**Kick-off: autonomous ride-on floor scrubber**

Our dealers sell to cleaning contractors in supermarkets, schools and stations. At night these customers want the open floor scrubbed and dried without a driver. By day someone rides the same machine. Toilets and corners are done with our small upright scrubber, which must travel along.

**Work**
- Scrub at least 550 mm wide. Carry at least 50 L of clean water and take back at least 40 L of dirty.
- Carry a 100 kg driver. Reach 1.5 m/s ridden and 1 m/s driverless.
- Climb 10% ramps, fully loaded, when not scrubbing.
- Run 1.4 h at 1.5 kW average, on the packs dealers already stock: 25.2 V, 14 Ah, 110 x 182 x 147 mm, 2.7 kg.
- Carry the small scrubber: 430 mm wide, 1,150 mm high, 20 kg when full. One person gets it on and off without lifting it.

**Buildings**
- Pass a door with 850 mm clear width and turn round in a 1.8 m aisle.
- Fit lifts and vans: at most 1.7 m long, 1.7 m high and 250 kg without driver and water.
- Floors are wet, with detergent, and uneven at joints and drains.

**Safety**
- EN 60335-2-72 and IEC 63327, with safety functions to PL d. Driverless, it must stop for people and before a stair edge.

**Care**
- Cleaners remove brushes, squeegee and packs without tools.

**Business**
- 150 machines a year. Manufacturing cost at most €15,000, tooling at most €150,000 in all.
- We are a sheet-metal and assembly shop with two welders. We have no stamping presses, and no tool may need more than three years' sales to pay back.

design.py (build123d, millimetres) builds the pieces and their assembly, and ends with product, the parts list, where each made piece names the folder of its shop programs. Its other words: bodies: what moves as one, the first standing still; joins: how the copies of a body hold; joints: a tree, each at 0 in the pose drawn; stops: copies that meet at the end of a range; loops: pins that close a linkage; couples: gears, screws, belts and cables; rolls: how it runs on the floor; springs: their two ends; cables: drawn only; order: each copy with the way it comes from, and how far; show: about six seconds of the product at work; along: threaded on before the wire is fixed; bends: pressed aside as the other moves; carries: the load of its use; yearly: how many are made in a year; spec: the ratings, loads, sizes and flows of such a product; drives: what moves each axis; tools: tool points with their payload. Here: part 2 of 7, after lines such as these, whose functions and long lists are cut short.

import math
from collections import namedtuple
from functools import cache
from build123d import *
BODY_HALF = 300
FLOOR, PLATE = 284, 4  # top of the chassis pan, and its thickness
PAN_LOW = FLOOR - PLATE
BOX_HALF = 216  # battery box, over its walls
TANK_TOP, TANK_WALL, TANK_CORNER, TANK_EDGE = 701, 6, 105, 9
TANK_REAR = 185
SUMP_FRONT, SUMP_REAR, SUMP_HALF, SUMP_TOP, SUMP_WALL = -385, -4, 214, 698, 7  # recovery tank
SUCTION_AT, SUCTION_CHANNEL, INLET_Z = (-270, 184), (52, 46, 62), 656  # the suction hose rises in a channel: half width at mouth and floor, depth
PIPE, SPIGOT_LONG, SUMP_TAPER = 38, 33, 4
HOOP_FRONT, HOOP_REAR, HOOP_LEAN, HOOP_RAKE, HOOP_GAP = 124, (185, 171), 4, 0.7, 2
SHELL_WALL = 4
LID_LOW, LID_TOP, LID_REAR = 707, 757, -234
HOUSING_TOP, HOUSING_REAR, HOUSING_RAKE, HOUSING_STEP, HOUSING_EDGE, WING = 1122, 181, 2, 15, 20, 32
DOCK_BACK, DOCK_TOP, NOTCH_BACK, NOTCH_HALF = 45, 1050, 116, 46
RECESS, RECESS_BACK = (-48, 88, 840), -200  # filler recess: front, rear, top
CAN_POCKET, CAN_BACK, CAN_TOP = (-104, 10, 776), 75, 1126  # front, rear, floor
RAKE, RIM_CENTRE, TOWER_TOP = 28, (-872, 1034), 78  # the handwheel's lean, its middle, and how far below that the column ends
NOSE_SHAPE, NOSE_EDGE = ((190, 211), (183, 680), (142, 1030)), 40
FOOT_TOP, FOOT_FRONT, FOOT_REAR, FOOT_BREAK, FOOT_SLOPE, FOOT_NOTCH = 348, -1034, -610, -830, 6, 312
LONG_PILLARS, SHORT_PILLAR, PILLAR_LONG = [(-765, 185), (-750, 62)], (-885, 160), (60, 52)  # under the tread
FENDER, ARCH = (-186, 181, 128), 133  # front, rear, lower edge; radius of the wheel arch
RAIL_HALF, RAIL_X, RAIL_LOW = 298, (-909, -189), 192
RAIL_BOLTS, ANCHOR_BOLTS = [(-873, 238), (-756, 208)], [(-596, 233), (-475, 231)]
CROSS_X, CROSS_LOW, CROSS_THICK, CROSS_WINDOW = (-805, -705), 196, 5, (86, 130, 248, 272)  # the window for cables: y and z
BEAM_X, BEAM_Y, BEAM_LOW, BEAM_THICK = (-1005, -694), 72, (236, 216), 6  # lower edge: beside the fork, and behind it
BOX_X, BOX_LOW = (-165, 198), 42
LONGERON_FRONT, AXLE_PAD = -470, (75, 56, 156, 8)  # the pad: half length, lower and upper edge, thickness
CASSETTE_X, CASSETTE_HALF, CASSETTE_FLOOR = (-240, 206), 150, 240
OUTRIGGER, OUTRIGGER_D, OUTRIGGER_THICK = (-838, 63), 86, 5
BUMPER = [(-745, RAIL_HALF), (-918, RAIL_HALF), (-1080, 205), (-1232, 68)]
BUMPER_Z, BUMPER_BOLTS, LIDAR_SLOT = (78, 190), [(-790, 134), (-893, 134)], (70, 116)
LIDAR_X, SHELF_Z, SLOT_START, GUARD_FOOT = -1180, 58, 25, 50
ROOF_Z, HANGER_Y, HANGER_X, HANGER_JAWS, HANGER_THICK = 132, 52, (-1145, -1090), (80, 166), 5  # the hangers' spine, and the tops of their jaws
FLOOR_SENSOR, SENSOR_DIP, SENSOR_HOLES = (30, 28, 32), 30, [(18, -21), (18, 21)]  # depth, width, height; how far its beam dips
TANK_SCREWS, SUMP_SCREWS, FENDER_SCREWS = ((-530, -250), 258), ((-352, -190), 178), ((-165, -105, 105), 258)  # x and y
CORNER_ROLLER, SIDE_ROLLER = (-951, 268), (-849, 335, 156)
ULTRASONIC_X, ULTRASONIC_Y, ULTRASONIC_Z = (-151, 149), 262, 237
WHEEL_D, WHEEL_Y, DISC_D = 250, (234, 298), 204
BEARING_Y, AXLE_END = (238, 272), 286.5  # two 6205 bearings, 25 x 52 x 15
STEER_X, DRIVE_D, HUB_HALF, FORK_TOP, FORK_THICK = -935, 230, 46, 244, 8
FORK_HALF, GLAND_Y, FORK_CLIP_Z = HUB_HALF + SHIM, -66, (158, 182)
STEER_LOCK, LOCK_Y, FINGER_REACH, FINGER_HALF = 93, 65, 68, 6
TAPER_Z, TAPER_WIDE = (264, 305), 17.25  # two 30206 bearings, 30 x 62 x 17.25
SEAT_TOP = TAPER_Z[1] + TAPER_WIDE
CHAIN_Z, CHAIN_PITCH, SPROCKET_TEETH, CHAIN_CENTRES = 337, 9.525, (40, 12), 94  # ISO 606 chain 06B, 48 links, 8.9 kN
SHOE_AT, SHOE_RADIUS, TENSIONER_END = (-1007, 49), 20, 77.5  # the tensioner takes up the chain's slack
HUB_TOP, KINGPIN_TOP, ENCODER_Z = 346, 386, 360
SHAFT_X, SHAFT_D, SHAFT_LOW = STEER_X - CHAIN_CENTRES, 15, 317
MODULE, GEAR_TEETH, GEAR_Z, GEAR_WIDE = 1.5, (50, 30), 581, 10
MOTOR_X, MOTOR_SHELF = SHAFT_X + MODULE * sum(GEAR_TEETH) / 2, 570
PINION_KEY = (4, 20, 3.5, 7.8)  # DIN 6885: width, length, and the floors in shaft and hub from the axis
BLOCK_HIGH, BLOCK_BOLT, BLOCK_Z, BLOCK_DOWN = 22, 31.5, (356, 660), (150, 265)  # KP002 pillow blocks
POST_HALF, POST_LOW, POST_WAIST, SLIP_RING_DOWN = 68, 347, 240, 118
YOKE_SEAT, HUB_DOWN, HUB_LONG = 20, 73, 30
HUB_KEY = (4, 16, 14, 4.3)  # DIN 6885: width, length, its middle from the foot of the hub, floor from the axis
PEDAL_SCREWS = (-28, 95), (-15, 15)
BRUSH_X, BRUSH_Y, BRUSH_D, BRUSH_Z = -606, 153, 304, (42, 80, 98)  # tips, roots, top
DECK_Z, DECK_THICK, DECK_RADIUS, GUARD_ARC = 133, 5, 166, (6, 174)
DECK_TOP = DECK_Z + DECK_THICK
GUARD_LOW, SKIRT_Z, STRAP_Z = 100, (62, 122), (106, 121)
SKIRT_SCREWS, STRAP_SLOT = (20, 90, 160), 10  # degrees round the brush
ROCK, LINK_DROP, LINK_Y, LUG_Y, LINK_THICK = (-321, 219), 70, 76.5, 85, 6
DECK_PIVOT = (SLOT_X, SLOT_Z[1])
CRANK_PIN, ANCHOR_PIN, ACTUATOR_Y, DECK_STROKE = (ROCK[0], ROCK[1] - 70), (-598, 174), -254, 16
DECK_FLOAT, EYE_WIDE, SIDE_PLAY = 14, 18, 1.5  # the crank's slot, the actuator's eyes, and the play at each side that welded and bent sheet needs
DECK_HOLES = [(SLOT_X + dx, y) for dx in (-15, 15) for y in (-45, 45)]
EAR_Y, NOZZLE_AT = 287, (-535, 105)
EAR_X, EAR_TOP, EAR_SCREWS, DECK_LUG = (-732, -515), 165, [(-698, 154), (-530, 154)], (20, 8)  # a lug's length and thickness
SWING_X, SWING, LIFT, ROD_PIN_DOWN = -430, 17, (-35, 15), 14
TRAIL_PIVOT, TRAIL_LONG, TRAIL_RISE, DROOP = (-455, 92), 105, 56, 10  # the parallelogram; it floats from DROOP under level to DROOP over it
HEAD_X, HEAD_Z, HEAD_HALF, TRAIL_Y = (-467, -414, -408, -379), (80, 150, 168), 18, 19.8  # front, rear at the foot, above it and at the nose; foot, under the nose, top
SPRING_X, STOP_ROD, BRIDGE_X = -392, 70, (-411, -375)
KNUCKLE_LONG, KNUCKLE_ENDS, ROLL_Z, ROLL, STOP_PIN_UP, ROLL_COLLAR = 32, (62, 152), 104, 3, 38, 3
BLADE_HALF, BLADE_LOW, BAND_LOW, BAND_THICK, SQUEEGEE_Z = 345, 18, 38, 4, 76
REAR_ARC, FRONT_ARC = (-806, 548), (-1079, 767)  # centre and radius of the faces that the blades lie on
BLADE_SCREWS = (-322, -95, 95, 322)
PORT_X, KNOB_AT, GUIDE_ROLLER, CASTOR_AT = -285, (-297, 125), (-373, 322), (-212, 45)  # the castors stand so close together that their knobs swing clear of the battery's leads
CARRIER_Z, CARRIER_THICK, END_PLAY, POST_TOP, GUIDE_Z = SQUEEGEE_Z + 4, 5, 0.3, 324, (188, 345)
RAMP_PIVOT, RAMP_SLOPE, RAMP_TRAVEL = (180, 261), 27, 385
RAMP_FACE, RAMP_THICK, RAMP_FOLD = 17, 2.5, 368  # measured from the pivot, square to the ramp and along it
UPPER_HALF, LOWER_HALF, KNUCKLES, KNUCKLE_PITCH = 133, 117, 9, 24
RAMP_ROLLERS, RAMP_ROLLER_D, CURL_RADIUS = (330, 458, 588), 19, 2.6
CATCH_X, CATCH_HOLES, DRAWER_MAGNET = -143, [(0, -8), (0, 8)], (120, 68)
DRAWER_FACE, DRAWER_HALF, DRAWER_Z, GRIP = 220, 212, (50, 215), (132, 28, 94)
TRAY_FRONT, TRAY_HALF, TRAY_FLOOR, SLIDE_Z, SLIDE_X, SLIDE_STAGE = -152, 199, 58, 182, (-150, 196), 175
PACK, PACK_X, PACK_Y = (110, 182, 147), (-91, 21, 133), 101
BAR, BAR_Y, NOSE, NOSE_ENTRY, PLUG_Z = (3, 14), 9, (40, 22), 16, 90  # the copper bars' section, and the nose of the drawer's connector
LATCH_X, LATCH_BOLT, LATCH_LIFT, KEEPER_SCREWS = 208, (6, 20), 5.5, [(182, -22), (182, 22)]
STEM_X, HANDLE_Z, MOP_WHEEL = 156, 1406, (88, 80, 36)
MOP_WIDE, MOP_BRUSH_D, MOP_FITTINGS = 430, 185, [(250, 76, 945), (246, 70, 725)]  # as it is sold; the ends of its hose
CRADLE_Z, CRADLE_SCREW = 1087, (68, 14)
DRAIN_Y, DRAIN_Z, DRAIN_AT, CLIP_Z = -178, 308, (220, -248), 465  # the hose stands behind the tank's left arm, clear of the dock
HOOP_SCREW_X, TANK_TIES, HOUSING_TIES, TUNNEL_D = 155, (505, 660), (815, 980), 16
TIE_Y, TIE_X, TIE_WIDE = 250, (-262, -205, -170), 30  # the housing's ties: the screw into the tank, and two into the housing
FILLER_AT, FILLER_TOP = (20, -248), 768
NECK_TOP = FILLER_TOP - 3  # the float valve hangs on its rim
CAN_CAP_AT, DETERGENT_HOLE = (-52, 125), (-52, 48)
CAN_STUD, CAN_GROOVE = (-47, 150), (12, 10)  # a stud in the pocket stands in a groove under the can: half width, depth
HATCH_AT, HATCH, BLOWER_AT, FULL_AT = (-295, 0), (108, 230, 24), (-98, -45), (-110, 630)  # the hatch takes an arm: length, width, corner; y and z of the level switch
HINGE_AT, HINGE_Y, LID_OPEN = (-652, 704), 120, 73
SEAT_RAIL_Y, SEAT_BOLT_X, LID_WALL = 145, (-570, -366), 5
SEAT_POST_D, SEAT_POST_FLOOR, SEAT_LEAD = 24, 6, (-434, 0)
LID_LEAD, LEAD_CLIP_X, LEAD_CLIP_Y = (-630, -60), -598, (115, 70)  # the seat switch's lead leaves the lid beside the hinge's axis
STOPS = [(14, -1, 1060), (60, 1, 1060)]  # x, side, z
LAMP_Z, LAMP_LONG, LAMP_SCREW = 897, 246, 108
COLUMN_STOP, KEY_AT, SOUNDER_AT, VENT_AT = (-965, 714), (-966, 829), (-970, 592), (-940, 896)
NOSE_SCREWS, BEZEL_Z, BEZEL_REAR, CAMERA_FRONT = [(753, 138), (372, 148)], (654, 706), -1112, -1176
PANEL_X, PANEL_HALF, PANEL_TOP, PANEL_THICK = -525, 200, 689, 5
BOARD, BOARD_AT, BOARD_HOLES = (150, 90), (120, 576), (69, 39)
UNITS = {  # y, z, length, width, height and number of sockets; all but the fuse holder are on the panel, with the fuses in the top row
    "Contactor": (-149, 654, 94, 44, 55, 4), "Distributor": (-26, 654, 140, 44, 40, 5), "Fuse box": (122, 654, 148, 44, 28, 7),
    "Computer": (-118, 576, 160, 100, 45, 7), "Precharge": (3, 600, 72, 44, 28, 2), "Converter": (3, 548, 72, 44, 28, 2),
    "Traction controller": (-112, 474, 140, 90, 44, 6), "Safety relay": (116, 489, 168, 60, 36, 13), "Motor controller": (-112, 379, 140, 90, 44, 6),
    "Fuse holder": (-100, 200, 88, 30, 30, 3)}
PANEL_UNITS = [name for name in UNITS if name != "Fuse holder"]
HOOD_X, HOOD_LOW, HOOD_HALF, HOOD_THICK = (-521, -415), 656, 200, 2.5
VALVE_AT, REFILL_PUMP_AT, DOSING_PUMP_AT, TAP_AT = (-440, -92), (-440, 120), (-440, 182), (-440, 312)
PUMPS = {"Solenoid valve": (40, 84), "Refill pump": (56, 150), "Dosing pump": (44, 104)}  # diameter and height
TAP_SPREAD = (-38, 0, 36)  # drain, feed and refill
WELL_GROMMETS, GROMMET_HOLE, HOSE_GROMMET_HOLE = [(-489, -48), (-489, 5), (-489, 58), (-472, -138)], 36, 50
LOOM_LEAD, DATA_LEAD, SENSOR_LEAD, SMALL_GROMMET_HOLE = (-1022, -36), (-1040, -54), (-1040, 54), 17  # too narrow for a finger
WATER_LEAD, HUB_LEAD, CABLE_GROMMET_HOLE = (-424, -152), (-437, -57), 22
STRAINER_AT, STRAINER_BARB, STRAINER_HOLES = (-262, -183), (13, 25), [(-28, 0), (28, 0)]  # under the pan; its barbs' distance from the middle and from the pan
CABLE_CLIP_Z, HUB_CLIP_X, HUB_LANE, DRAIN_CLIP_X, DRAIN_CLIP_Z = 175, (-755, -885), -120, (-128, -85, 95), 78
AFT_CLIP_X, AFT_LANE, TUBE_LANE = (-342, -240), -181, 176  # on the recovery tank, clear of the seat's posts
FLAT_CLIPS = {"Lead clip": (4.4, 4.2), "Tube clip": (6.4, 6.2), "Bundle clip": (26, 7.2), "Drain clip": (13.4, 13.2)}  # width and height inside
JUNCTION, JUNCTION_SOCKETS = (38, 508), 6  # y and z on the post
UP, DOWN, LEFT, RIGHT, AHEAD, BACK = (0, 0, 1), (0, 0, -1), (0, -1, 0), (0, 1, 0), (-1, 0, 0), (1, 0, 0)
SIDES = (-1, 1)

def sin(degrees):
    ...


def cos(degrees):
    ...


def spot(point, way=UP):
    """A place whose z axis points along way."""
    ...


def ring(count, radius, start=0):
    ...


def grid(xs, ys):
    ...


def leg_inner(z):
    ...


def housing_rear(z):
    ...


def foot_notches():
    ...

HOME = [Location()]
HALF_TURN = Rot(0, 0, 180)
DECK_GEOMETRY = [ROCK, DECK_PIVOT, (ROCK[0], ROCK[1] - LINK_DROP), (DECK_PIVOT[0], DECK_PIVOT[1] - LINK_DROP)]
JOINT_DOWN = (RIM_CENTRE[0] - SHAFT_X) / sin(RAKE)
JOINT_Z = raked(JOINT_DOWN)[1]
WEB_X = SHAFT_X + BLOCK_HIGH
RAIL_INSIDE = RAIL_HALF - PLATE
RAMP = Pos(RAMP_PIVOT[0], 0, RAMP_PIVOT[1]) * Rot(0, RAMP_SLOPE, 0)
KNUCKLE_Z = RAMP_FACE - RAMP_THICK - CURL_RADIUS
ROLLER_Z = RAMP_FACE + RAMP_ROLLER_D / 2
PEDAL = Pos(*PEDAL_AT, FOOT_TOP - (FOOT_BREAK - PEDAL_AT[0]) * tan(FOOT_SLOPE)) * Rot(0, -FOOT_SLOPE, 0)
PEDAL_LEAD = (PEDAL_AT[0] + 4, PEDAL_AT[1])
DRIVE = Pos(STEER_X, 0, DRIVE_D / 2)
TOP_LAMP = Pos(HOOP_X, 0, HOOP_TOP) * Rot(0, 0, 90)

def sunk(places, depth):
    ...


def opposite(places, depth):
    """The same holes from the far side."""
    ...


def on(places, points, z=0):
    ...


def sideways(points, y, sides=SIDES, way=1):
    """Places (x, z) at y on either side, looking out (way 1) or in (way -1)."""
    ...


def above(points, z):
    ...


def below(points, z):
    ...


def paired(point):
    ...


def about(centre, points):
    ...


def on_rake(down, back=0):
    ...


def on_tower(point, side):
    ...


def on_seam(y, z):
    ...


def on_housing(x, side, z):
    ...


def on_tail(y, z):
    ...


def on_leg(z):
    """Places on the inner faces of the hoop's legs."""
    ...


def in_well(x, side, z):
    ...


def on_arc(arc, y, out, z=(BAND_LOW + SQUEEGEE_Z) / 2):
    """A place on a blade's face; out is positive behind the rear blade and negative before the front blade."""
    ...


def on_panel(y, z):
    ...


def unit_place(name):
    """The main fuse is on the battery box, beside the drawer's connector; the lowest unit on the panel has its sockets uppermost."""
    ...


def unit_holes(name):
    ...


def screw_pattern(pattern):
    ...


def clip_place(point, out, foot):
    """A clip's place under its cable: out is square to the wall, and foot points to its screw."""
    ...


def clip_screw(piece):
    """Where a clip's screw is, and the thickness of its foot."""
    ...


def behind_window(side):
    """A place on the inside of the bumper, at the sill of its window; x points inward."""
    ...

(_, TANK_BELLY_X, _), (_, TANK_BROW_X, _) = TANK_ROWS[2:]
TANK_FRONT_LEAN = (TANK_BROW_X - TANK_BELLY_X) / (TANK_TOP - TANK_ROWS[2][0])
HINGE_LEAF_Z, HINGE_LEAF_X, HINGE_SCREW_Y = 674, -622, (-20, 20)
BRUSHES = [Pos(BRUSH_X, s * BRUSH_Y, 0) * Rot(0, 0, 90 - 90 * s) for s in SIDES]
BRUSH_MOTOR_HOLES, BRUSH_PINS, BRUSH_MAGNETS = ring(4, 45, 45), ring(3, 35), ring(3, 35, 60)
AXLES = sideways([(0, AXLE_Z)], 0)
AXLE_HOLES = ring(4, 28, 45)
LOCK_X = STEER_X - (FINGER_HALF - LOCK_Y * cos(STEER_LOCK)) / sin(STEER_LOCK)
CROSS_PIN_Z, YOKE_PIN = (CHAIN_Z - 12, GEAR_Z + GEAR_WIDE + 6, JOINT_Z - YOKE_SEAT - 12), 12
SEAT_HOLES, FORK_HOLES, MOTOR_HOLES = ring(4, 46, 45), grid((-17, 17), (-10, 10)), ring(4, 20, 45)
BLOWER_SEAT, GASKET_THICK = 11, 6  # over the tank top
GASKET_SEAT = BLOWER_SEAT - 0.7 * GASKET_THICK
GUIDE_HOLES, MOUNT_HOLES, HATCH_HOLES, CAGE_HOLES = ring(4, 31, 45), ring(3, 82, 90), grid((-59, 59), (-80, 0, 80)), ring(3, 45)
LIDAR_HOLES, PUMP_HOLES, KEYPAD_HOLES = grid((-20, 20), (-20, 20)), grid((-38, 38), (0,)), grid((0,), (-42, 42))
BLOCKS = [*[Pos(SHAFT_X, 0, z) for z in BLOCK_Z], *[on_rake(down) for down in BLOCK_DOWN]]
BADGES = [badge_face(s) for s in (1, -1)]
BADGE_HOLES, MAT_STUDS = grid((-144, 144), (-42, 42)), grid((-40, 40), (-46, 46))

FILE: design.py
TAIL_LAMPS = [on_tail(s * (leg_inner(LAMP_Z) - WING / 2), LAMP_Z) * Rot(0, 0, 90 + s * HOOP_LEAN) for s in SIDES]
CRADLE_DEEP = round(housing_rear(CRADLE_Z) - NOTCH_BACK - 2)
LAMP_HOLES = grid((-LAMP_SCREW, LAMP_SCREW), (0,))
CRADLE, SWITCH_PLATE, SWITCH_HOLES = on_tail(0, CRADLE_Z), on_tail(-135, CRADLE_Z - 3), grid((-22, 22), (-14, 14))
STOP_PLACES = [*[on_housing(*stop) for stop in STOPS], on_tower(COLUMN_STOP, -1)]
START_PLACES = [on_housing(x, side, z - 42) for x, side, z in STOPS]
BEZEL_ENDS = [spot((BEZEL_REAR - 10, s * NOSE_SHAPE[1][0], NOSE_SHAPE[1][1]), (0, s, 0.07)) for s in SIDES]
LINER_FACE, LINER_HOLES = -282, grid((-24, 64), (800,))
SONARS = [*sideways([(ULTRASONIC_X[0], ULTRASONIC_Z)], BODY_HALF), *[spot((FENDER[1], s * ULTRASONIC_Y, ULTRASONIC_Z), BACK) for s in SIDES]]
SLIDES = [Pos(0, s * TRAY_HALF, SLIDE_Z) * Rot(90 - 90 * s, 0, 0) for s in SIDES]
OUTER_SLIDE_X, INNER_SLIDE_X, RAIL_SCREWS = (-90, 0, 90), (-120, 20, 160), grid((-115, 168), (-22, 22))
CONNECTOR, CONNECTOR_HOLES, LATCH_HOLES = spot((BOX_X[0], 0, PLUG_Z), AHEAD), grid((-29, 29), (0,)), grid((-15,), (-17, 17))
LATCH = Pos(LATCH_X, 0, TRAY_FLOOR)
SOLUTION_DRAIN = spot((160, -BOX_HALF, DRAIN_CLIP_Z), LEFT)
CLIP_SEAT = spot((TANK_REAR, DRAIN_AT[1] + 4, CLIP_Z - 35), BACK)
SUMP_LEAN = SUMP_TAPER / (SUMP_TOP - FLOOR)
INLET = spot((SUCTION_AT[0], SUMP_HALF - SUCTION_CHANNEL[2] - SUMP_LEAN * (SUMP_TOP - INLET_Z), INLET_Z), (0, 1, -SUMP_LEAN))
INLET_BEND, INLET_LONG, INLET_THREAD = (6, 26), 56, (40, 2)  # where its bend starts, and the radius; its length downward
INLET_END = INLET * spot((0, INLET_LONG, sum(INLET_BEND)), LEFT)
FULL_PORT = spot((SUMP_FRONT + SUMP_LEAN * (SUMP_TOP - FULL_AT[1]), *FULL_AT), (-1, 0, -SUMP_LEAN))
EXHAUST = spot((DOCK_BACK, BLOWER_AT[1], 970), BACK)
NIPPLE = spot((0, 0, 13), (-0.42, -0.66, 0.62))
ELBOW = Pos(PORT_X, 0, CARRIER_Z + 6) * Rot(0, 0, -25)
BRACKET_AT, GLIDE = (166, 180), RAMP * Pos(308, 0, RAMP_FACE)
PIVOT_SHOULDER, ROCK_HALF = 10, RAIL_INSIDE - 1.5 - SIDE_PLAY
CHEEK_Y = ACTUATOR_Y + EYE_WIDE / 2 + SIDE_PLAY
CRANK_Y, ANCHOR_GRIP, CRANK_GRIP = (2 * ACTUATOR_Y - CHEEK_Y - LINK_THICK, CHEEK_Y), 56, 33.5
ACTUATOR_SLANT = Rot(0, math.degrees(math.atan2(ANCHOR_PIN[1] - CRANK_PIN[1], CRANK_PIN[0] - ANCHOR_PIN[0])), 0)
CLEVIS_PINS = [Plane(origin=(x, y, z), x_dir=UP, z_dir=RIGHT).location for (x, z), y in ((ANCHOR_PIN, CHEEK_Y + 5), (CRANK_PIN, CRANK_Y[1] + LINK_THICK))]
TAP_PORTS = [*[in_well(TAP_AT[0] + dx, -1, TAP_AT[1]) for dx in TAP_SPREAD], in_well(TAP_AT[0], -1, TAP_AT[1] + 44)]
SEAT_BOLTS = [below(paired((x, SEAT_RAIL_Y)), LID_TOP - LID_WALL) for x in SEAT_BOLT_X]
WELD_NUTS, LOCK_NUTS = {5: (10, 4), 6: (11, 5), 8: (14, 6.5), 10: (17, 8)}, {5: (8, 5), 6: (10, 6), 8: (13, 8), 10: (17, 10), 12: (19, 12)}  # DIN 929 and DIN 985: across flats, height
ROLLER_SEAT = CARRIER_Z + WELD_NUTS[8][1]
KNUCKLE_PIVOT = (TRAIL_PIVOT[0] + TRAIL_LONG * cos(DROOP), TRAIL_PIVOT[1] - TRAIL_LONG * sin(DROOP))
TRAIL_PIVOTS = [TRAIL_PIVOT, KNUCKLE_PIVOT]
RAKE_PIVOTS, RAKE_Y = about((0, TRAIL_RISE), TRAIL_PIVOTS), -HEAD_HALF - 8
KNUCKLE_X = (KNUCKLE_PIVOT[0] - KNUCKLE_LONG / 2, KNUCKLE_PIVOT[0] + KNUCKLE_LONG / 2)
CARRIER_FRONT, BRIDGE_Z = KNUCKLE_X[1] + END_PLAY + ROLL_COLLAR, HEAD_Z[1] - STOP_ROD
ROLL_PIN_PLACE = spot((CARRIER_FRONT, 0, ROLL_Z), AHEAD)
PINION_TURN = HALF_TURN * Rot(0, 0, 180 / GEAR_TEETH[1])
FLOOR_SENSORS = [behind_window(-1), Pos(BUMPER[3][0] + PLATE, 0, ROOF_Z), behind_window(1)]
STRAINER = Pos(*STRAINER_AT, PAN_LOW)
PUMP_BARBS = {name: [spot((s * 29, 0, 28), way) for s, way in zip((1, -1), ways)] for name, ways in zip(PUMPS, ((LEFT, RIGHT), (LEFT, LEFT), (UP, UP)))}  # inlet and outlet
CLIP_PLACES = {
    "battery": ("Cable clip", [clip_place((BOX_X[0], 0, CABLE_CLIP_Z), AHEAD, RIGHT)]),
    "fork": ("Large cable clip", [clip_place((STEER_X, -FORK_HALF - FORK_THICK, z), LEFT, BACK) for z in FORK_CLIP_Z]),
    "pan": ("Large cable clip", [clip_place((x, HUB_LANE, PAN_LOW), DOWN, LEFT) for x in HUB_CLIP_X]),
    "drain": ("Drain clip", [clip_place((x, -BOX_HALF, DRAIN_CLIP_Z), LEFT, DOWN) for x in DRAIN_CLIP_X]),
    "seat": ("Lead clip", [clip_place((LEAD_CLIP_X, y, TANK_TOP), UP, BACK) for y in LEAD_CLIP_Y]),
    "tube": ("Tube clip", [clip_place((AFT_CLIP_X[0], TUBE_LANE, SUMP_TOP), UP, LEFT)]),
    "bundle": ("Bundle clip", [clip_place((x, AFT_LANE, SUMP_TOP), UP, RIGHT) for x in AFT_CLIP_X])}

# Every copy, in sets that go in together: the set's name, its piece and its places. A screw's place is under its head.
SETS = {
    "pan": ("Chassis pan", HOME),
    "apron": ("Apron", HOME),
    "beams": ("Steering beam", [Pos(0, y, 0) for y in (-BEAM_Y - BEAM_THICK, BEAM_Y)]),
    "cross members": ("Cross member", [Pos(x, 0, 0) for x in CROSS_X]),
    "link brackets": ("Link bracket", [Pos(0, y, 0) for y in (-LUG_Y - 5, LUG_Y)]),
    "cassette": ("Ramp cassette", HOME),
    "box": ("Battery box", HOME),
    "axle pads": ("Axle pad", [Pos(0, y, 0) for y in (PLATE - BOX_HALF, BOX_HALF - PLATE - AXLE_PAD[3])]),
    "longerons": ("Longeron", [Pos(0, y, 0) for y in (-BOX_HALF, BOX_HALF - PLATE)]),
    "anchor cheek": ("Anchor cheek", [Pos(0, CHEEK_Y, 0)]),
    "box front": ("Box front", HOME),
    "sill": ("Dock sill", HOME),
    "post web": ("Post web", HOME),
    "post rib": ("Post rib", [Pos(0, -PLATE / 2, 0)]),
    "post sides": ("Post side", [Pos(0, y, 0) for y in (-POST_HALF - PLATE, POST_HALF)]),
    "motor shelf": ("Motor shelf", HOME),
    "lock stops": ("Lock stop", [Pos(LOCK_X, y, 0) for y in (-LOCK_Y, LOCK_Y - FORK_THICK)]),
    "grommets": ("Grommet", above([*WELL_GROMMETS, WATER_LEAD], FLOOR)),
    "cable grommet": ("Cable grommet", above([HUB_LEAD], FLOOR)),
    "small grommets": ("Small grommet", above([PEDAL_LEAD, LOOM_LEAD, DATA_LEAD, SENSOR_LEAD], FLOOR)),
    "hose grommet": ("Hose grommet", above([SUCTION_AT], FLOOR)),

    "upper panel": ("Upper ramp panel", [RAMP]),
    "lower panel": ("Lower ramp panel", [RAMP]),
    "fold pin": ("Fold pin", [RAMP * spot((RAMP_FOLD, -KNUCKLES * KNUCKLE_PITCH / 2, KNUCKLE_Z), LEFT)]),
    "fold clip": ("Clip 4", [RAMP * spot((RAMP_FOLD, KNUCKLES * KNUCKLE_PITCH / 2 + 0.3, KNUCKLE_Z), RIGHT)]),
    "ramp rollers": ("Ramp roller", [RAMP * p for p in sideways([(s, ROLLER_Z) for s in RAMP_ROLLERS], LOWER_HALF + 0.2)]),
    "ramp roller screws": ("Shoulder screw 6x8", [RAMP * p for p in sideways([(s, ROLLER_Z) for s in RAMP_ROLLERS], LOWER_HALF + 8)]),
    "sliders": ("Ramp slider", sideways([RAMP_PIVOT], CASSETTE_HALF + 3.3)),
    "ramp rod": ("Ramp rod", sideways([RAMP_PIVOT], 0, (1,))),
    "rod clips": ("Clip 6", sideways([RAMP_PIVOT], CASSETTE_HALF + 7.4)),
    "glide": ("Glide stud", [GLIDE]),
    "catch": ("Ramp catch", [Pos(CATCH_X, 0, CASSETTE_FLOOR)]),
    "catch screws": ("Button screw M3x6", on([Pos(CATCH_X, 0, CASSETTE_FLOOR)], CATCH_HOLES, 0.8)),
    "hose bracket": ("Hose bracket", above([BRACKET_AT], FLOOR)),
    "hose bracket screw": ("Button screw M4x6", above([BRACKET_AT], FLOOR + 2)),
    "refill coupling": ("Refill coupling", [spot((BRACKET_AT[0] + 22, BRACKET_AT[1], FLOOR - 24), BACK)]),

    "tray": ("Battery tray", HOME),
    "drawer front": ("Drawer front", HOME),
    "grip": ("Drawer grip", [spot((DRAWER_FACE, 0, GRIP[2]), BACK)]),
    "outer slides": ("Outer slide", SLIDES),
    "middle slides": ("Middle slide", SLIDES),
    "inner slides": ("Inner slide", SLIDES),
    "inner slide screws": ("Button screw M4x6", sideways([(x, SLIDE_Z + 8) for x in INNER_SLIDE_X], TRAY_HALF - 2, way=-1)),
    "outer slide screws": ("Button screw M4x8", sideways(grid(OUTER_SLIDE_X, (SLIDE_Z - 12, SLIDE_Z + 12)), BOX_HALF)),
    "contact rail": ("Contact rail", [Pos(0, 0, TRAY_FLOOR)]),
    "contact bars": ("Contact bar", above(paired((0, BAR_Y)), PLUG_Z)),
    "contact rail screws": ("Button screw M4x8", below(RAIL_SCREWS, TRAY_FLOOR - 2)),
    "latch": ("Latch case", [LATCH]),
    "latch bolt": ("Latch bolt", [LATCH]),
    "latch screws": ("Button screw M4x8", opposite(on([LATCH], LATCH_HOLES), 2)),
    "keeper": ("Latch keeper", HOME),
    "keeper screws": ("Button screw M5x10", below(KEEPER_SCREWS, BOX_LOW - PLATE)),
    "drawer connector": ("Drawer connector", [CONNECTOR]),
    "drawer connector screws": ("Button screw M4x8", on([CONNECTOR], CONNECTOR_HOLES, 4)),
    "drawer magnets": ("Drawer magnet", [spot((BOX_X[0] + PLATE, s * DRAWER_MAGNET[0], DRAWER_MAGNET[1]), BACK) for s in SIDES]),
    "drawer magnet screws": ("Button screw M4x8", [spot((BOX_X[0], s * DRAWER_MAGNET[0], DRAWER_MAGNET[1]), AHEAD) for s in SIDES]),
    **{f"{name} clips": clips for name, clips in CLIP_PLACES.items()},
    **{f"{name} clip screws": ("Button screw M4x8" if piece in FLAT_CLIPS or name == "fork" else "Button screw M4x6", on(places, [(clip_screw(piece)[0], 0)], clip_screw(piece)[1]))
       for name, (piece, places) in CLIP_PLACES.items()},
    "packs": ("Battery pack", [Pos(x, s * PACK_Y, TRAY_FLOOR) * Rot(0, 0, 90 - 90 * s) for x in PACK_X for s in SIDES]),

    "stub axles": ("Stub axle", sunk(AXLES, -BOX_HALF)),
    "axle screws": ("Button screw M8x20", on(AXLES, AXLE_HOLES, BOX_HALF + 8)),
    "rear wheels": ("Rear wheel", sunk(AXLES, -WHEEL_Y[0])),
    "wheel outer rings": ("Wheel bearing outer", [p for y in BEARING_Y for p in sunk(AXLES, -y)]),
    "wheel inner rings": ("Wheel bearing inner", [p for y in BEARING_Y for p in sunk(AXLES, -y)]),
    "wheel spacers": ("Wheel spacer", sunk(AXLES, -BEARING_Y[0] - 15)),
    "wheel washers": ("Large washer", sunk(AXLES, -BEARING_Y[1] - 15)),
    "wheel bolts": ("Bolt M10x20", sunk(AXLES, -BEARING_Y[1] - 17.5)),
    "discs": ("Wheel disc", sunk(AXLES, 4 - WHEEL_Y[1])),
    "left fender": ("Left fender", HOME),
    "right fender": ("Right fender", HOME),
    "fender washers": ("Wide washer", above(screw_pattern(FENDER_SCREWS), FLOOR)),
    "fender screws": ("Button screw M6x16", above(screw_pattern(FENDER_SCREWS), FLOOR + 1.6)),
    "sonars": ("Ultrasonic sensor", SONARS),
    "blanks": ("Blanking plug", sideways([(ULTRASONIC_X[1], ULTRASONIC_Z)], BODY_HALF)),
    "solution drain": ("Solution drain", [SOLUTION_DRAIN]),
    "solution drain screws": ("Button screw M4x8", on([SOLUTION_DRAIN], grid((0,), (-24, 24)), 4)),

    "steering seat": ("Steering housing", [Pos(STEER_X, 0, 0)]),
    "steering seat screws": ("Button screw M8x12", above(about((STEER_X, 0), SEAT_HOLES), FLOOR)),
    "cups": ("Taper cup", [Pos(STEER_X, 0, TAPER_Z[0]), spot((STEER_X, 0, SEAT_TOP), DOWN)]),
    "cones": ("Taper cone", [Pos(STEER_X, 0, TAPER_Z[0]), spot((STEER_X, 0, SEAT_TOP), DOWN)]),
    "kingpin seal": ("Shaft seal", [Pos(STEER_X, 0, TAPER_Z[0] - 8.5)]),
    "fork": ("Fork", [Pos(STEER_X, 0, 0)]),
    "kingpin": ("Kingpin", [Pos(STEER_X, 0, 0)]),
    "lock finger": ("Lock finger", [Pos(STEER_X, 0, FORK_TOP)]),
    "hub drive": ("Hub drive", [DRIVE]),
    "drive wheel": ("Drive wheel", [DRIVE]),
    "fork shims": ("Fork shim", [DRIVE * Pos(0, y, 0) for y in (-FORK_HALF, HUB_HALF)]),
    "fork screws": ("Button screw M8x20", sideways(about((STEER_X, DRIVE_D / 2), FORK_HOLES), FORK_HALF + FORK_THICK)),
    "kingpin key": ("Key 8x7", [Pos(STEER_X + 11, 0, 334) * Rot(0, 90, 0)]),
    "large sprocket": ("Large sprocket", [Pos(STEER_X, 0, CHAIN_Z)]),
    "kingpin nut": ("Kingpin nut", [Pos(STEER_X, 0, HUB_TOP)]),
    "encoder": ("Steering encoder", [Pos(STEER_X, 0, ENCODER_Z)]),
    "encoder hub": ("Encoder hub", [Pos(STEER_X, 0, ENCODER_Z)]),
    "encoder screw": ("Button screw M4x8", [spot((WEB_X, 22, ENCODER_Z + 26), AHEAD)]),
    "chain": ("Steering chain", [Pos(STEER_X, 0, CHAIN_Z)]),
    "tensioner": ("Chain tensioner", [spot((*SHOE_AT, CHAIN_Z), RIGHT)]),
    "tensioner lock nut": ("Thin nut M10", [spot((SHOE_AT[0], POST_HALF + PLATE, CHAIN_Z), RIGHT)]),
    "small sprocket": ("Small sprocket", [Pos(SHAFT_X, 0, CHAIN_Z)]),
    "steering shaft": ("Steering shaft", [Pos(SHAFT_X, 0, 0)]),
    "blocks": ("Pillow block", BLOCKS),
    "block rings": ("Pillow block ring", BLOCKS),
    "block screws": ("Button screw M6x16", [p * spot((BLOCK_HIGH - 6, s * BLOCK_BOLT, 0), AHEAD) for p in BLOCKS for s in SIDES]),
    "steering gear": ("Steering gear", [Pos(SHAFT_X, 0, GEAR_Z)]),
    "pinion": ("Steering pinion", [Pos(MOTOR_X, 0, GEAR_Z) * PINION_TURN]),
    "pinion key": ("Key 4x4x20", [Pos(MOTOR_X, 0, GEAR_Z + 1 + PINION_KEY[1] / 2) * PINION_TURN * Pos(PINION_KEY[2] + PINION_KEY[0], 0, 0)]),
    "steering motor": ("Steering motor", [Pos(MOTOR_X, 0, MOTOR_SHELF)]),
    "steering output": ("Steering motor shaft", [Pos(MOTOR_X, 0, MOTOR_SHELF) * PINION_TURN]),
    "steering motor screws": ("Button screw M5x12", above(about((MOTOR_X, 0), MOTOR_HOLES), MOTOR_SHELF + PLATE)),
    "lower yoke": ("Lower yoke", [Pos(SHAFT_X, 0, JOINT_Z)]),
    "cross": ("Joint cross", [on_rake(JOINT_DOWN)]),
    "upper yoke": ("Upper yoke", [on_rake(JOINT_DOWN)]),
    "handwheel shaft": ("Handwheel shaft", [on_rake(JOINT_DOWN - YOKE_SEAT)]),
    "shaft pins": ("Cross pin", [spot((SHAFT_X + 13, 0, z), AHEAD) for z in CROSS_PIN_Z]),
    "yoke pin": ("Cross pin", [on_rake(JOINT_DOWN - YOKE_SEAT - YOKE_PIN) * spot((13, 0, 0), AHEAD)]),
    "pinion set screw": ("Set screw M5x6", [Pos(MOTOR_X, 0, GEAR_Z + GEAR_WIDE + 6) * PINION_TURN * spot((PINION_KEY[2] + PINION_KEY[0] + 6, 0, 0), BACK)]),
    "slip ring": ("Slip ring", [on_rake(SLIP_RING_DOWN)]),
    "slip ring rotor": ("Slip ring rotor", [on_rake(SLIP_RING_DOWN)]),
    "slip ring screws": ("Button screw M4x8", [on_rake(SLIP_RING_DOWN - 10, BLOCK_HIGH + PLATE) * spot((0, s * 14, 0), BACK) for s in SIDES]),
    "junction": ("Junction block", [spot((WEB_X, *JUNCTION), AHEAD)]),
    "junction screws": ("Button screw M4x8", on([spot((WEB_X, *JUNCTION), AHEAD)], grid((0,), (-52, 52)), 3)),
    "handwheel": ("Handwheel", [on_rake(0)]),
    "handwheel key": ("Key 4x4", [on_rake(HUB_DOWN - HUB_KEY[2], -HUB_KEY[3])]),
    "handwheel nut": ("Lock nut M12", [on_rake(HUB_DOWN - HUB_LONG)]),
    "keypad case": ("Keypad case", [on_rake(0)]),
    "keypad case screws": ("Button screw M5x10", on([on_rake(HUB_DOWN - HUB_LONG - 3)], KEYPAD_HOLES)),
    "keypad": ("Keypad", [on_rake(0) * Pos(0, 0, 14)]),

    "outriggers": ("Outrigger plate", [Pos(0, y, 0) for y in (-RAIL_INSIDE, RAIL_INSIDE - OUTRIGGER_THICK)]),
    "rail bolts": ("Bolt M10x20", sideways(RAIL_BOLTS, RAIL_HALF)),
    "outrigger wheels": ("Outrigger wheel", sideways([OUTRIGGER], RAIL_INSIDE - OUTRIGGER_THICK - 0.3, way=-1)),
    "outrigger axles": ("Shoulder screw 10x30", sideways([OUTRIGGER], RAIL_INSIDE - OUTRIGGER_THICK - 30, way=-1)),
    "bumper": ("Bumper", HOME),
    "shelf": ("Lidar shelf", HOME),
    "lidar guard": ("Lidar guard", HOME),
    "lidar roof": ("Lidar roof", HOME),
    "hangers": ("Shelf hanger", [Pos(0, y, 0) for y in (-HANGER_Y - HANGER_THICK, HANGER_Y)]),
    "sensor brackets": ("Sensor bracket", FLOOR_SENSORS[::2]),
    "floor sensors": ("Floor sensor", FLOOR_SENSORS),
    "floor sensor screws": ("Button screw M4x8", on(FLOOR_SENSORS, SENSOR_HOLES, 3)),
    "left bumper bolts": ("Bolt M8x16", sideways(BUMPER_BOLTS, RAIL_HALF, (-1,))),

    "right bumper bolts": ("Bolt M8x20", sideways(BUMPER_BOLTS, RAIL_HALF + PLATE, (1,))),
    "roller bracket": ("Roller bracket", HOME),
    "wall rollers": ("Wall roller", below(paired(CORNER_ROLLER), PAN_LOW - 0.5) + below([SIDE_ROLLER[:2]], SIDE_ROLLER[2] - 0.5)),
    "wall roller axles": ("Shoulder screw 12x80", below(paired(CORNER_ROLLER), PAN_LOW - 80) + below([SIDE_ROLLER[:2]], SIDE_ROLLER[2] - 80)),
    "lidar": ("Lidar", [Pos(LIDAR_X, 0, SHELF_Z)]),
    "lidar screws": ("Button screw M4x8", below(about((LIDAR_X, 0), LIDAR_HOLES), SHELF_Z - PLATE)),

    "deck": ("Deck plate", HOME),
    "guards": ("Deck guard", BRUSHES),
    "skirts": ("Deck skirt", BRUSHES),
    "skirt straps": ("Skirt strap", BRUSHES),
    "skirt screws": ("Button screw M4x10", [p * spot((u, v, sum(STRAP_Z) / 2), (u, v, 0)) for p in BRUSHES for u, v in [ring(1, DECK_RADIUS + 4.5, a)[0] for a in SKIRT_SCREWS]]),
    "bridge": ("Deck bridge", HOME),
    "bridge screws": ("Button screw M8x20", above(DECK_HOLES, DECK_TOP + 5)),
    "deck lugs": ("Deck lug", [Pos(x, y, 0) for y in (PLATE - EAR_Y, EAR_Y - PLATE - DECK_LUG[1]) for x, _ in EAR_SCREWS]),
    "ears": ("Deck ear", [Pos(0, y, 0) for y in (-EAR_Y, EAR_Y - PLATE)]),
    "ear screws": ("Button screw M6x12", sideways(EAR_SCREWS, EAR_Y)),
    "guide pins": ("Shoulder screw 10x12", sideways([DECK_PIVOT], EAR_Y + 12)),
    "brush motors": ("Brush motor", sunk(BRUSHES, -DECK_TOP)),
    "brush shafts": ("Brush motor shaft", sunk(BRUSHES, -DECK_TOP)),
    "brush motor screws": ("Button screw M8x16", opposite(on(BRUSHES, BRUSH_MOTOR_HOLES, DECK_TOP), DECK_THICK)),
    "brush hubs": ("Brush hub", sunk(BRUSHES, -BRUSH_Z[2])),
    "hub washers": ("Large washer", opposite(sunk(BRUSHES, -BRUSH_Z[2]), 8)),
    "hub bolts": ("Bolt M10x20", opposite(sunk(BRUSHES, -BRUSH_Z[2]), 10.5)),
    "drive pins": ("Drive pin", on(BRUSHES, BRUSH_PINS, BRUSH_Z[2] - 10)),
    "magnets": ("Brush magnet", on(BRUSHES, BRUSH_MAGNETS, BRUSH_Z[2])),
    "brushes": ("Brush", BRUSHES),
    "brush plates": ("Brush plate", BRUSHES),
    "nozzles": ("Feed nozzle", above(paired(NOZZLE_AT), DECK_TOP)),
    "rock shaft": ("Rock shaft", sideways([ROCK], 0, (1,))),
    "arms": ("Lift arm", [Pos(0, y, 0) for y in (-LINK_Y - LINK_THICK, LINK_Y)]),
    "crank": ("Lift crank", [Pos(0, y, 0) for y in CRANK_Y]),
    "links": ("Lower link", [Pos(0, y, 0) for y in (-LINK_Y - LINK_THICK, LINK_Y)]),
    "rail bushes": ("Flanged bush", sideways([ROCK], RAIL_INSIDE, way=-1)),
    "arm bushes": ("Flanged bush", sideways([DECK_PIVOT], LINK_Y + LINK_THICK - 0.2)),
    "link bushes": ("Flanged bush", sideways(DECK_GEOMETRY[2:], LINK_Y + LINK_THICK - 0.2)),
    "rock screws": ("Shoulder screw 10x10", sideways([ROCK], ROCK_HALF + PIVOT_SHOULDER)),
    "arm screws": ("Shoulder screw 10x10", sideways([DECK_PIVOT], LUG_Y - PIVOT_SHOULDER, way=-1)),
    "bracket screws": ("Shoulder screw 10x10", sideways(DECK_GEOMETRY[2:3], LUG_Y - PIVOT_SHOULDER, way=-1)),
    "link screws": ("Shoulder screw 10x10", sideways(DECK_GEOMETRY[3:], LUG_Y - PIVOT_SHOULDER, way=-1)),
    "anchor": ("Actuator anchor", HOME),
    "anchor bolts": ("Bolt M10x20", sideways(ANCHOR_BOLTS, RAIL_HALF, (-1,))),
    "deck actuator": ("Deck actuator", [Pos(ANCHOR_PIN[0], ACTUATOR_Y, ANCHOR_PIN[1]) * ACTUATOR_SLANT]),
    "deck rod": ("Deck actuator rod", [Pos(CRANK_PIN[0], ACTUATOR_Y, CRANK_PIN[1]) * ACTUATOR_SLANT]),
    "anchor pin": ("Clevis pin", CLEVIS_PINS[:1]),
    "anchor spacer": ("Anchor spacer", sideways([ANCHOR_PIN], RAIL_INSIDE - OUTRIGGER_THICK, (-1,), -1)),
    "crank pin": ("Crank pin", CLEVIS_PINS[1:]),
    "anchor clip": ("Clip 8", sunk(CLEVIS_PINS[:1], ANCHOR_GRIP + 1)),
    "crank clip": ("Clip 8", sunk(CLEVIS_PINS[1:], CRANK_GRIP + 1)),

    "guide": ("Squeegee guide", [Pos(SWING_X, 0, 0)]),
    "squeegee actuator": ("Squeegee actuator", [Pos(SWING_X, 0, GUIDE_Z[1])]),
    "squeegee rod": ("Squeegee actuator rod", [Pos(SWING_X, 0, POST_TOP)]),
    "guide screws": ("Cap screw M6x80", above(about((SWING_X, 0), GUIDE_HOLES), GUIDE_Z[1] + 8)),
    "post": ("Squeegee post", [Pos(SWING_X, 0, 0)]),
    "rod pin": ("Rod pin", [spot((SWING_X - 11, 0, POST_TOP - ROD_PIN_DOWN), BACK)]),
    "swing head": ("Swing head", HOME),
    "head bushes": ("Sleeve bush", [Pos(SWING_X, 0, HEAD_Z[2]) * Rot(180, 0, 0), Pos(SWING_X, 0, HEAD_Z[0])]),
    "post washer": ("Large washer", below([(SWING_X, 0)], HEAD_Z[0])),
    "post bolt": ("Bolt M10x20", below([(SWING_X, 0)], HEAD_Z[0] - 2.5)),
    "trailing arms": ("Trailing arm", [Pos(0, y, 0) for y in (-TRAIL_Y - LINK_THICK, TRAIL_Y)]),
    "arm bridge": ("Arm bridge", HOME),
    "trail bushes": ("Flanged bush", sideways(TRAIL_PIVOTS, TRAIL_Y, way=-1)),
    "head screws": ("Shoulder screw 10x10", sideways([TRAIL_PIVOT], HEAD_HALF + PIVOT_SHOULDER)),
    "knuckle screws": ("Shoulder screw 10x10", sideways([KNUCKLE_PIVOT], HEAD_HALF + PIVOT_SHOULDER)),
    "rake link": ("Rake link", [Pos(RAKE_PIVOTS[0][0], RAKE_Y, RAKE_PIVOTS[0][1]) * Rot(0, DROOP, 0)]),
    "rake screws": ("Shoulder screw 10x16", sideways(RAKE_PIVOTS, HEAD_HALF + 16, (-1,))),
    "spring": ("Squeegee spring", [Pos(SPRING_X, 0, BRIDGE_Z + LINK_THICK)]),
    "stop rod": ("Shoulder screw 12x70", below([(SPRING_X, 0)], BRIDGE_Z)),
    "knuckle": ("Knuckle", [Pos(KNUCKLE_PIVOT[0], 0, 0)]),
    "knuckle bush": ("Sleeve bush", [spot((KNUCKLE_X[0], 0, ROLL_Z), BACK)]),
    "stop pin": ("Stop pin", [spot((KNUCKLE_X[1] - 12, 0, ROLL_Z + STOP_PIN_UP), BACK)]),
    "carrier": ("Squeegee carrier", HOME),
    "roll pin": ("Roll pin", [ROLL_PIN_PLACE]),
    "roll washer": ("Large washer", [spot((KNUCKLE_X[0], 0, ROLL_Z), AHEAD)]),
    "roll bolt": ("Bolt M10x20", [spot((KNUCKLE_X[0] - 2.5, 0, ROLL_Z), AHEAD)]),
    "squeegee top": ("Squeegee top", HOME),
    "rear band": ("Rear band", HOME),
    "front band": ("Front band", HOME),
    "port": ("Suction port", [Pos(PORT_X, 0, SQUEEGEE_Z)]),
    "elbow": ("Suction elbow", [ELBOW]),
    "rear blade": ("Rear blade", HOME),
    "front blade": ("Front blade", HOME),
    "rear strap": ("Rear blade strap", HOME),
    "front strap": ("Front blade strap", HOME),
    "rear blade screws": ("Button screw M4x10", [on_arc(REAR_ARC, y, 5.5) for y in BLADE_SCREWS]),
    "front blade screws": ("Button screw M4x10", [on_arc(FRONT_ARC, y, -4.5) for y in BLADE_SCREWS]),
    "knobs": ("Star knob", above(paired(KNOB_AT), CARRIER_Z + CARRIER_THICK)),
    "guide rollers": ("Guide roller", above(paired(GUIDE_ROLLER), ROLLER_SEAT + 0.3)),
    "roller knob": ("Roller knob", above(paired(GUIDE_ROLLER)[:1], ROLLER_SEAT + 25)),
    "roller screw": ("Shoulder screw 10x25", above(paired(GUIDE_ROLLER)[1:], ROLLER_SEAT + 25)),
    "castors": ("Castor fork", above(paired(CASTOR_AT), BLADE_LOW + 27)),
    "castor wheels": ("Castor wheel", above(paired(CASTOR_AT), BLADE_LOW + 27)),
    "castor nuts": ("Nut M8", above(paired(CASTOR_AT), ROLLER_SEAT)),
    "castor knobs": ("Castor knob", above(paired(CASTOR_AT), 118)),

    "column": ("Column", HOME),
    "column screws": ("Button screw M6x12", below(paired((-862, 25)), PAN_LOW)),
    "column top screws": ("Button screw M5x12", on([on_rake(TOWER_TOP)], grid((-6,), (-27, 27)))),
    "nose": ("Nose", HOME),
    "nose screws": ("Button screw M6x12", sunk([on_seam(s * y, z) for z, y in NOSE_SCREWS for s in SIDES], -SHELL_WALL)),
    "bezel": ("Sensor bezel", HOME),
    "bezel screws": ("Button screw M4x10", sunk(BEZEL_ENDS, -2.7)),
    "camera": ("Depth camera", [spot((CAMERA_FRONT + 25, 0, sum(BEZEL_Z) / 2), AHEAD)]),
    "camera screws": ("Button screw M3x6", [spot((CAMERA_FRONT + 28, s * 22.5, sum(BEZEL_Z) / 2), BACK) for s in SIDES]),
    "stop bases": ("Stop button base", STOP_PLACES),
    "stop heads": ("Stop button head", STOP_PLACES),
    "key switch": ("Key switch", [on_tower(KEY_AT, 1)]),
    "ring nuts": ("Ring nut", opposite([*STOP_PLACES, on_tower(KEY_AT, 1)], SHELL_WALL)),
    "sounder": ("Sounder", [on_tower(SOUNDER_AT, 1)]),
    "sounder screws": ("Button screw M4x12", on([on_tower(SOUNDER_AT, 1)], grid((0,), (-23, 23)), 5)),
    "footboard": ("Footboard", HOME),
    "long pillars": ("Long pillar", above([p for pillar in LONG_PILLARS for p in paired(pillar)], FLOOR)),
    "short pillars": ("Short pillar", above(paired(SHORT_PILLAR), FLOOR)),
    "footboard spacers": ("Footboard spacer", above(foot_notches(), FLOOR)),
    "footboard washers": ("Wide washer", above(foot_notches(), FOOT_NOTCH)),
    "footboard screws": ("Cap screw M6x40", above(foot_notches(), FOOT_NOTCH + 1.6)),
    "mats": ("Foot mat", above(paired((-765, 185)), FOOT_TOP)),
    "pedal base": ("Pedal base", [PEDAL]),
    "pedal": ("Pedal", [PEDAL]),
    "pedal screws": ("Button screw M4x10", on([PEDAL], grid(*PEDAL_SCREWS), 3)),

    "panel": ("Electrical panel", HOME),
    "panel screws": ("Button screw M5x10", below(grid((PANEL_X + 18,), (-160, -100, 110, 160)), PAN_LOW)),
    **{name.lower(): (name, [unit_place(name)]) for name in UNITS},
    "unit screws": ("Button screw M4x8", [p for name in PANEL_UNITS for p in on([unit_place(name)], unit_holes(name), 3)]),
    "fuse holder screws": ("Button screw M4x8", on([unit_place("Fuse holder")], unit_holes("Fuse holder"), 3)),
    "hood": ("Splash hood", HOME),
    "hood screws": ("Thumb screw", above(paired((PANEL_X + 15, 160)), PANEL_TOP + HOOD_THICK)),
    "standoffs": ("Standoff", on([on_panel(*BOARD_AT)], grid(*[(-v, v) for v in BOARD_HOLES]), -3)),
    "board": ("Vehicle board", sunk([on_panel(*BOARD_AT)], -7)),
    "board screws": ("Button screw M3x6", on([on_panel(*BOARD_AT)], grid(*[(-v, v) for v in BOARD_HOLES]), 8.6)),
    "valve": ("Solenoid valve", above([VALVE_AT], FLOOR)),
    "refill pump": ("Refill pump", above([REFILL_PUMP_AT], FLOOR)),
    "dosing pump": ("Dosing pump", above([DOSING_PUMP_AT], FLOOR)),
    "strainer": ("Strainer", [STRAINER]),
    "strainer screws": ("Button screw M4x6", below(about(STRAINER_AT, STRAINER_HOLES), PAN_LOW - 2.5)),
    "pump screws": ("Button screw M4x8", on(above([VALVE_AT, REFILL_PUMP_AT, DOSING_PUMP_AT], FLOOR), PUMP_HOLES, 4)),

    "solution tank": ("Solution tank", HOME),
    "tank washers": ("Wide washer M8", below(screw_pattern(TANK_SCREWS), PAN_LOW)),
    "tank screws": ("Button screw M8x20", below(screw_pattern(TANK_SCREWS), PAN_LOW - 2)),
    "filler": ("Filler neck", above([FILLER_AT], TANK_TOP)),
    "float valve": ("Float valve", above([FILLER_AT], NECK_TOP)),
    "filler cap": ("Filler cap", above([FILLER_AT], FILLER_TOP)),
    "coupling": ("Hose coupling", [Pos(*FILLER_AT, FILLER_TOP) * NIPPLE]),
    "tank seals": ("Tank seal", TAP_PORTS),
    "taps": ("Tank tap", sunk(TAP_PORTS[:3], -2)),
    "level switch": ("Level switch", sunk(TAP_PORTS[3:], -2)),
    "badges": ("Side plate", BADGES),
    "badge screws": ("Button screw M4x8", on(BADGES, BADGE_HOLES, 1.5)),
    "recovery tank": ("Recovery tank", HOME),
    "recovery washers": ("Wide washer M8", below(screw_pattern(SUMP_SCREWS), PAN_LOW)),
    "recovery screws": ("Button screw M8x20", below(screw_pattern(SUMP_SCREWS), PAN_LOW - 2)),
    "inlet": ("Inlet elbow", [INLET]),
    "inlet nut": ("Inlet nut", opposite([INLET], SUMP_WALL)),
    "suction cuff": ("Suction cuff", [INLET_END]),
    "full seal": ("Tank seal", [FULL_PORT]),
    "full switch": ("Level switch", sunk([FULL_PORT], -2)),
    "hatch": ("Hatch ring", above([HATCH_AT], SUMP_TOP)),
    "hatch lid": ("Hatch lid", above([HATCH_AT], SUMP_TOP)),
    "basket": ("Debris basket", above([HATCH_AT], SUMP_TOP)),
    "hatch screws": ("Tapping screw", above(about(HATCH_AT, HATCH_HOLES), SUMP_TOP + 3)),
    "cage neck": ("Cage neck", above([BLOWER_AT], SUMP_TOP)),
    "float cage": ("Float cage", above([BLOWER_AT], SUMP_TOP)),
    "cage screws": ("Tapping screw", above(about(BLOWER_AT, CAGE_HOLES), SUMP_TOP + 3)),
    "gasket": ("Blower gasket", above([BLOWER_AT], SUMP_TOP + GASKET_SEAT)),
    "mounts": ("Rubber mount", above(about(BLOWER_AT, MOUNT_HOLES), SUMP_TOP)),
    "blower": ("Blower", above([BLOWER_AT], SUMP_TOP + BLOWER_SEAT)),
    "blower nuts": ("Lock nut M6", above(about(BLOWER_AT, MOUNT_HOLES), SUMP_TOP + 18)),
    "silencer": ("Silencer", above([BLOWER_AT], SUMP_TOP + BLOWER_SEAT)),
    "drain hose": ("Drain hose", HOME),
    "hose clamp": ("Hose clamp", [spot((SUMP_REAR + 14, DRAIN_Y, DRAIN_Z), BACK)]),
    "hose clip": ("Hose clip", [CLIP_SEAT]),
    "clip screw": ("Button screw M6x12", sunk([CLIP_SEAT], -4)),

    "housing": ("Rear housing", HOME),
    "housing bumpers": ("Stem bumper", below([(60, 248), (145, -231)], LID_LOW)),
    "ties": ("Housing tie", above(paired((0, TIE_Y)), TANK_TOP)),
    "tie screws": ("Countersunk screw M6x16", below(grid(TIE_X[1:], (-TIE_Y, TIE_Y)), TANK_TOP)),
    "hold-down screws": ("Countersunk screw M6x16", above(paired((TIE_X[0], TIE_Y)), LID_LOW)),
    "exhaust": ("Exhaust outlet", [EXHAUST]),
    "liner": ("Recess liner", HOME),
    "liner screws": ("Button screw M4x10", sideways(LINER_HOLES, 3 - RECESS_BACK, (-1,))),
    "start buttons": ("Push button", [*START_PLACES, SWITCH_PLATE]),
    "switch plate": ("Switch plate", [SWITCH_PLATE]),
    "switch plate screws": ("Button screw M4x8", on([SWITCH_PLATE], SWITCH_HOLES, 1.5)),
    "tail lamps": ("Tail lamp", TAIL_LAMPS),
    "tail lamp screws": ("Button screw M4x12", on(TAIL_LAMPS, LAMP_HOLES, 5)),
    "cradle": ("Cradle", [CRADLE]),
    "cradle screws": ("Button screw M6x16", on([CRADLE], grid((-CRADLE_SCREW[0], CRADLE_SCREW[0]), (-CRADLE_SCREW[1],)), 5)),
    "strap": ("Strap", [CRADLE]),
    "strap screws": ("Button screw M6x16", on([CRADLE], grid((-CRADLE_SCREW[0], CRADLE_SCREW[0]), (CRADLE_SCREW[1],)), 6.5)),
    "tube grommet": ("Small grommet", above([DETERGENT_HOLE], HOUSING_TOP)),
    "can stud": ("Stem bumper", above([CAN_STUD], CAN_POCKET[2])),
    "can": ("Detergent can", HOME),
    "can cap": ("Can cap", above([CAN_CAP_AT], CAN_TOP)),
    "hoop": ("Hoop", HOME),
    "tank tie screws": ("Flange screw M6x16", sunk([p for z in TANK_TIES for p in on_leg(z)], -TANK_WALL)),
    "hoop screws": ("Flange screw M6x16", sunk([p for z in HOUSING_TIES for p in on_leg(z)], -SHELL_WALL)),
    "top lamp": ("Top lamp", [TOP_LAMP]),
    "top lamp screws": ("Button screw M4x12", on([TOP_LAMP], LAMP_HOLES, 5)),
    "lid": ("Seat lid", HOME),
    "lid bumpers": ("Stem bumper", below([*paired((-575, SEAT_RAIL_Y + 45)), *paired((-420, 250)), *paired((-300, 250))], LID_LOW)),
    "tank leaves": ("Tank leaf", [Pos(HINGE_AT[0], s * HINGE_Y, HINGE_AT[1]) for s in SIDES]),
    "lid leaves": ("Lid leaf", [Pos(HINGE_AT[0], s * HINGE_Y, HINGE_AT[1]) for s in SIDES]),
    "lid leaf screws": ("Button screw M6x12", below([(HINGE_LEAF_X, s * HINGE_Y + y) for s in SIDES for y in HINGE_SCREW_Y], LID_LOW - 2)),
    "tank leaf screws": ("Button screw M6x12", sunk([spot((TANK_BROW_X - (TANK_TOP - HINGE_LEAF_Z) * TANK_FRONT_LEAN, s * HINGE_Y + y, HINGE_LEAF_Z), (-1, 0, TANK_FRONT_LEAN)) for s in SIDES for y in HINGE_SCREW_Y], -2)),
    "seat": ("Seat", HOME),
    "front seat posts": ("Front seat post", SEAT_BOLTS[0]),
    "rear seat posts": ("Rear seat post", SEAT_BOLTS[1]),
    "seat screws": ("Button screw M8x20", sunk(sum(SEAT_BOLTS, []), -SEAT_POST_FLOOR)),

    "mop stem": ("Scrubber stem", HOME),
    "mop grips": ("Scrubber grip", sideways([(STEM_X, HANDLE_Z)], 36)),
    "mop triggers": ("Scrubber trigger", [Pos(STEM_X, 0, HANDLE_Z - 36) * Rot(0, 0, turn) * spot((0, 20, 0), RIGHT) for turn in (0, 180)]),
    "mop clean tank": ("Scrubber clean tank", HOME),
    "mop dirty tank": ("Scrubber dirty tank", HOME),
    "mop motor": ("Scrubber motor", HOME),
    "mop deck": ("Scrubber deck", HOME),
    "mop brushes": ("Scrubber brush", [spot((30, s * (MOP_BRUSH_D + 1) / 2, 485), AHEAD) for s in SIDES]),
    "mop wheels": ("Scrubber wheel", sideways([(MOP_WHEEL[0], FLOOR + MOP_WHEEL[2])], MOP_WHEEL[1] - 11)),
}


def at(*sets):
    return [place for name in sets for place in SETS[name][1]]


SETS |= {
    "fender inserts": ("Insert M6", sunk(at("fender washers"), PLATE)),
    "column inserts": ("Insert M6", sunk(at("column screws"), PLATE)),
    "nose inserts": ("Insert M6", sunk(at("nose screws"), SHELL_WALL)),
    "tank inserts": ("Insert M6", sunk(at("tank leaf screws"), 2) + at("hose clip") + sunk(at("hold-down screws"), LID_LOW - TANK_TOP)),
    "recovery inserts": ("Insert M6", at("mounts")),
    "housing inserts": ("Insert M6", sunk(at("cradle screws"), 5) + sunk(at("strap screws"), 6.5) + sunk(at("tie screws"), LID_LOW - TANK_TOP)),
    "hoop inserts": ("Insert M6", sunk(at("tank tie screws"), TANK_WALL) + sunk(at("hoop screws"), SHELL_WALL)),
    "lid inserts": ("Insert M6", sunk(at("lid leaf screws"), 2)),
    "tank floor inserts": ("Insert M8", sunk(at("tank washers"), PLATE)),
    "recovery floor inserts": ("Insert M8", sunk(at("recovery washers"), PLATE)),
    "badge inserts": ("Insert M4", sunk(at("badge screws"), 1.5)),
    "seat clip inserts": ("Insert M4", sunk(at("seat clip screws"), 1)),
    "aft clip inserts": ("Insert M4", sunk(at("tube clip screws", "bundle clip screws"), 1)),
    "bezel inserts": ("Insert M4", sunk(BEZEL_ENDS, 0.2)),
    "sounder inserts": ("Insert M4", sunk(at("sounder screws"), 5)),
    "pedal inserts": ("Insert M4", sunk(at("pedal screws"), 3)),
    "trim inserts": ("Insert M4", sunk(at("liner screws"), 3) + sunk(at("switch plate screws"), 1.5) + sunk(at("tail lamp screws"), 5)),
    "top lamp inserts": ("Insert M4", sunk(at("top lamp screws"), 5)),

    "pan nuts": ("Weld nut M6", below([*foot_notches(), *about((SWING_X, 0), GUIDE_HOLES)], PAN_LOW)),
    "corner roller nuts": ("Weld nut M10", above(paired(CORNER_ROLLER), FLOOR)),
    "block nuts": ("Weld nut M6", opposite(at("block screws"), 6 + PLATE)),
    "tensioner nut": ("Weld nut M10", opposite(at("tensioner lock nut"), PLATE)),
    "column top nuts": ("Weld nut M5", opposite(at("column top screws"), SHELL_WALL + PLATE)),
    "bracket nuts": ("Weld nut M8", sideways(DECK_GEOMETRY[2:3], LUG_Y + 5)),
    "bridge lug nuts": ("Weld nut M8", sideways(DECK_GEOMETRY[1::2], LUG_Y + 5)),
    "rail nuts": ("Weld nut M10", opposite(at("rail bolts"), PLATE + OUTRIGGER_THICK)),
    "bumper nuts": ("Weld nut M8", sideways(BUMPER_BOLTS, RAIL_INSIDE - OUTRIGGER_THICK, way=-1)),
    "anchor nuts": ("Weld nut M10", opposite(at("anchor bolts"), PLATE + OUTRIGGER_THICK)),
    "ear nuts": ("Weld nut M8", opposite(at("guide pins"), 12 + PLATE)),
    "guide roller nuts": ("Stainless weld nut M8", above(paired(GUIDE_ROLLER), CARRIER_Z)),
    "castor weld nuts": ("Stainless weld nut M8", above(paired(CASTOR_AT), CARRIER_Z)),
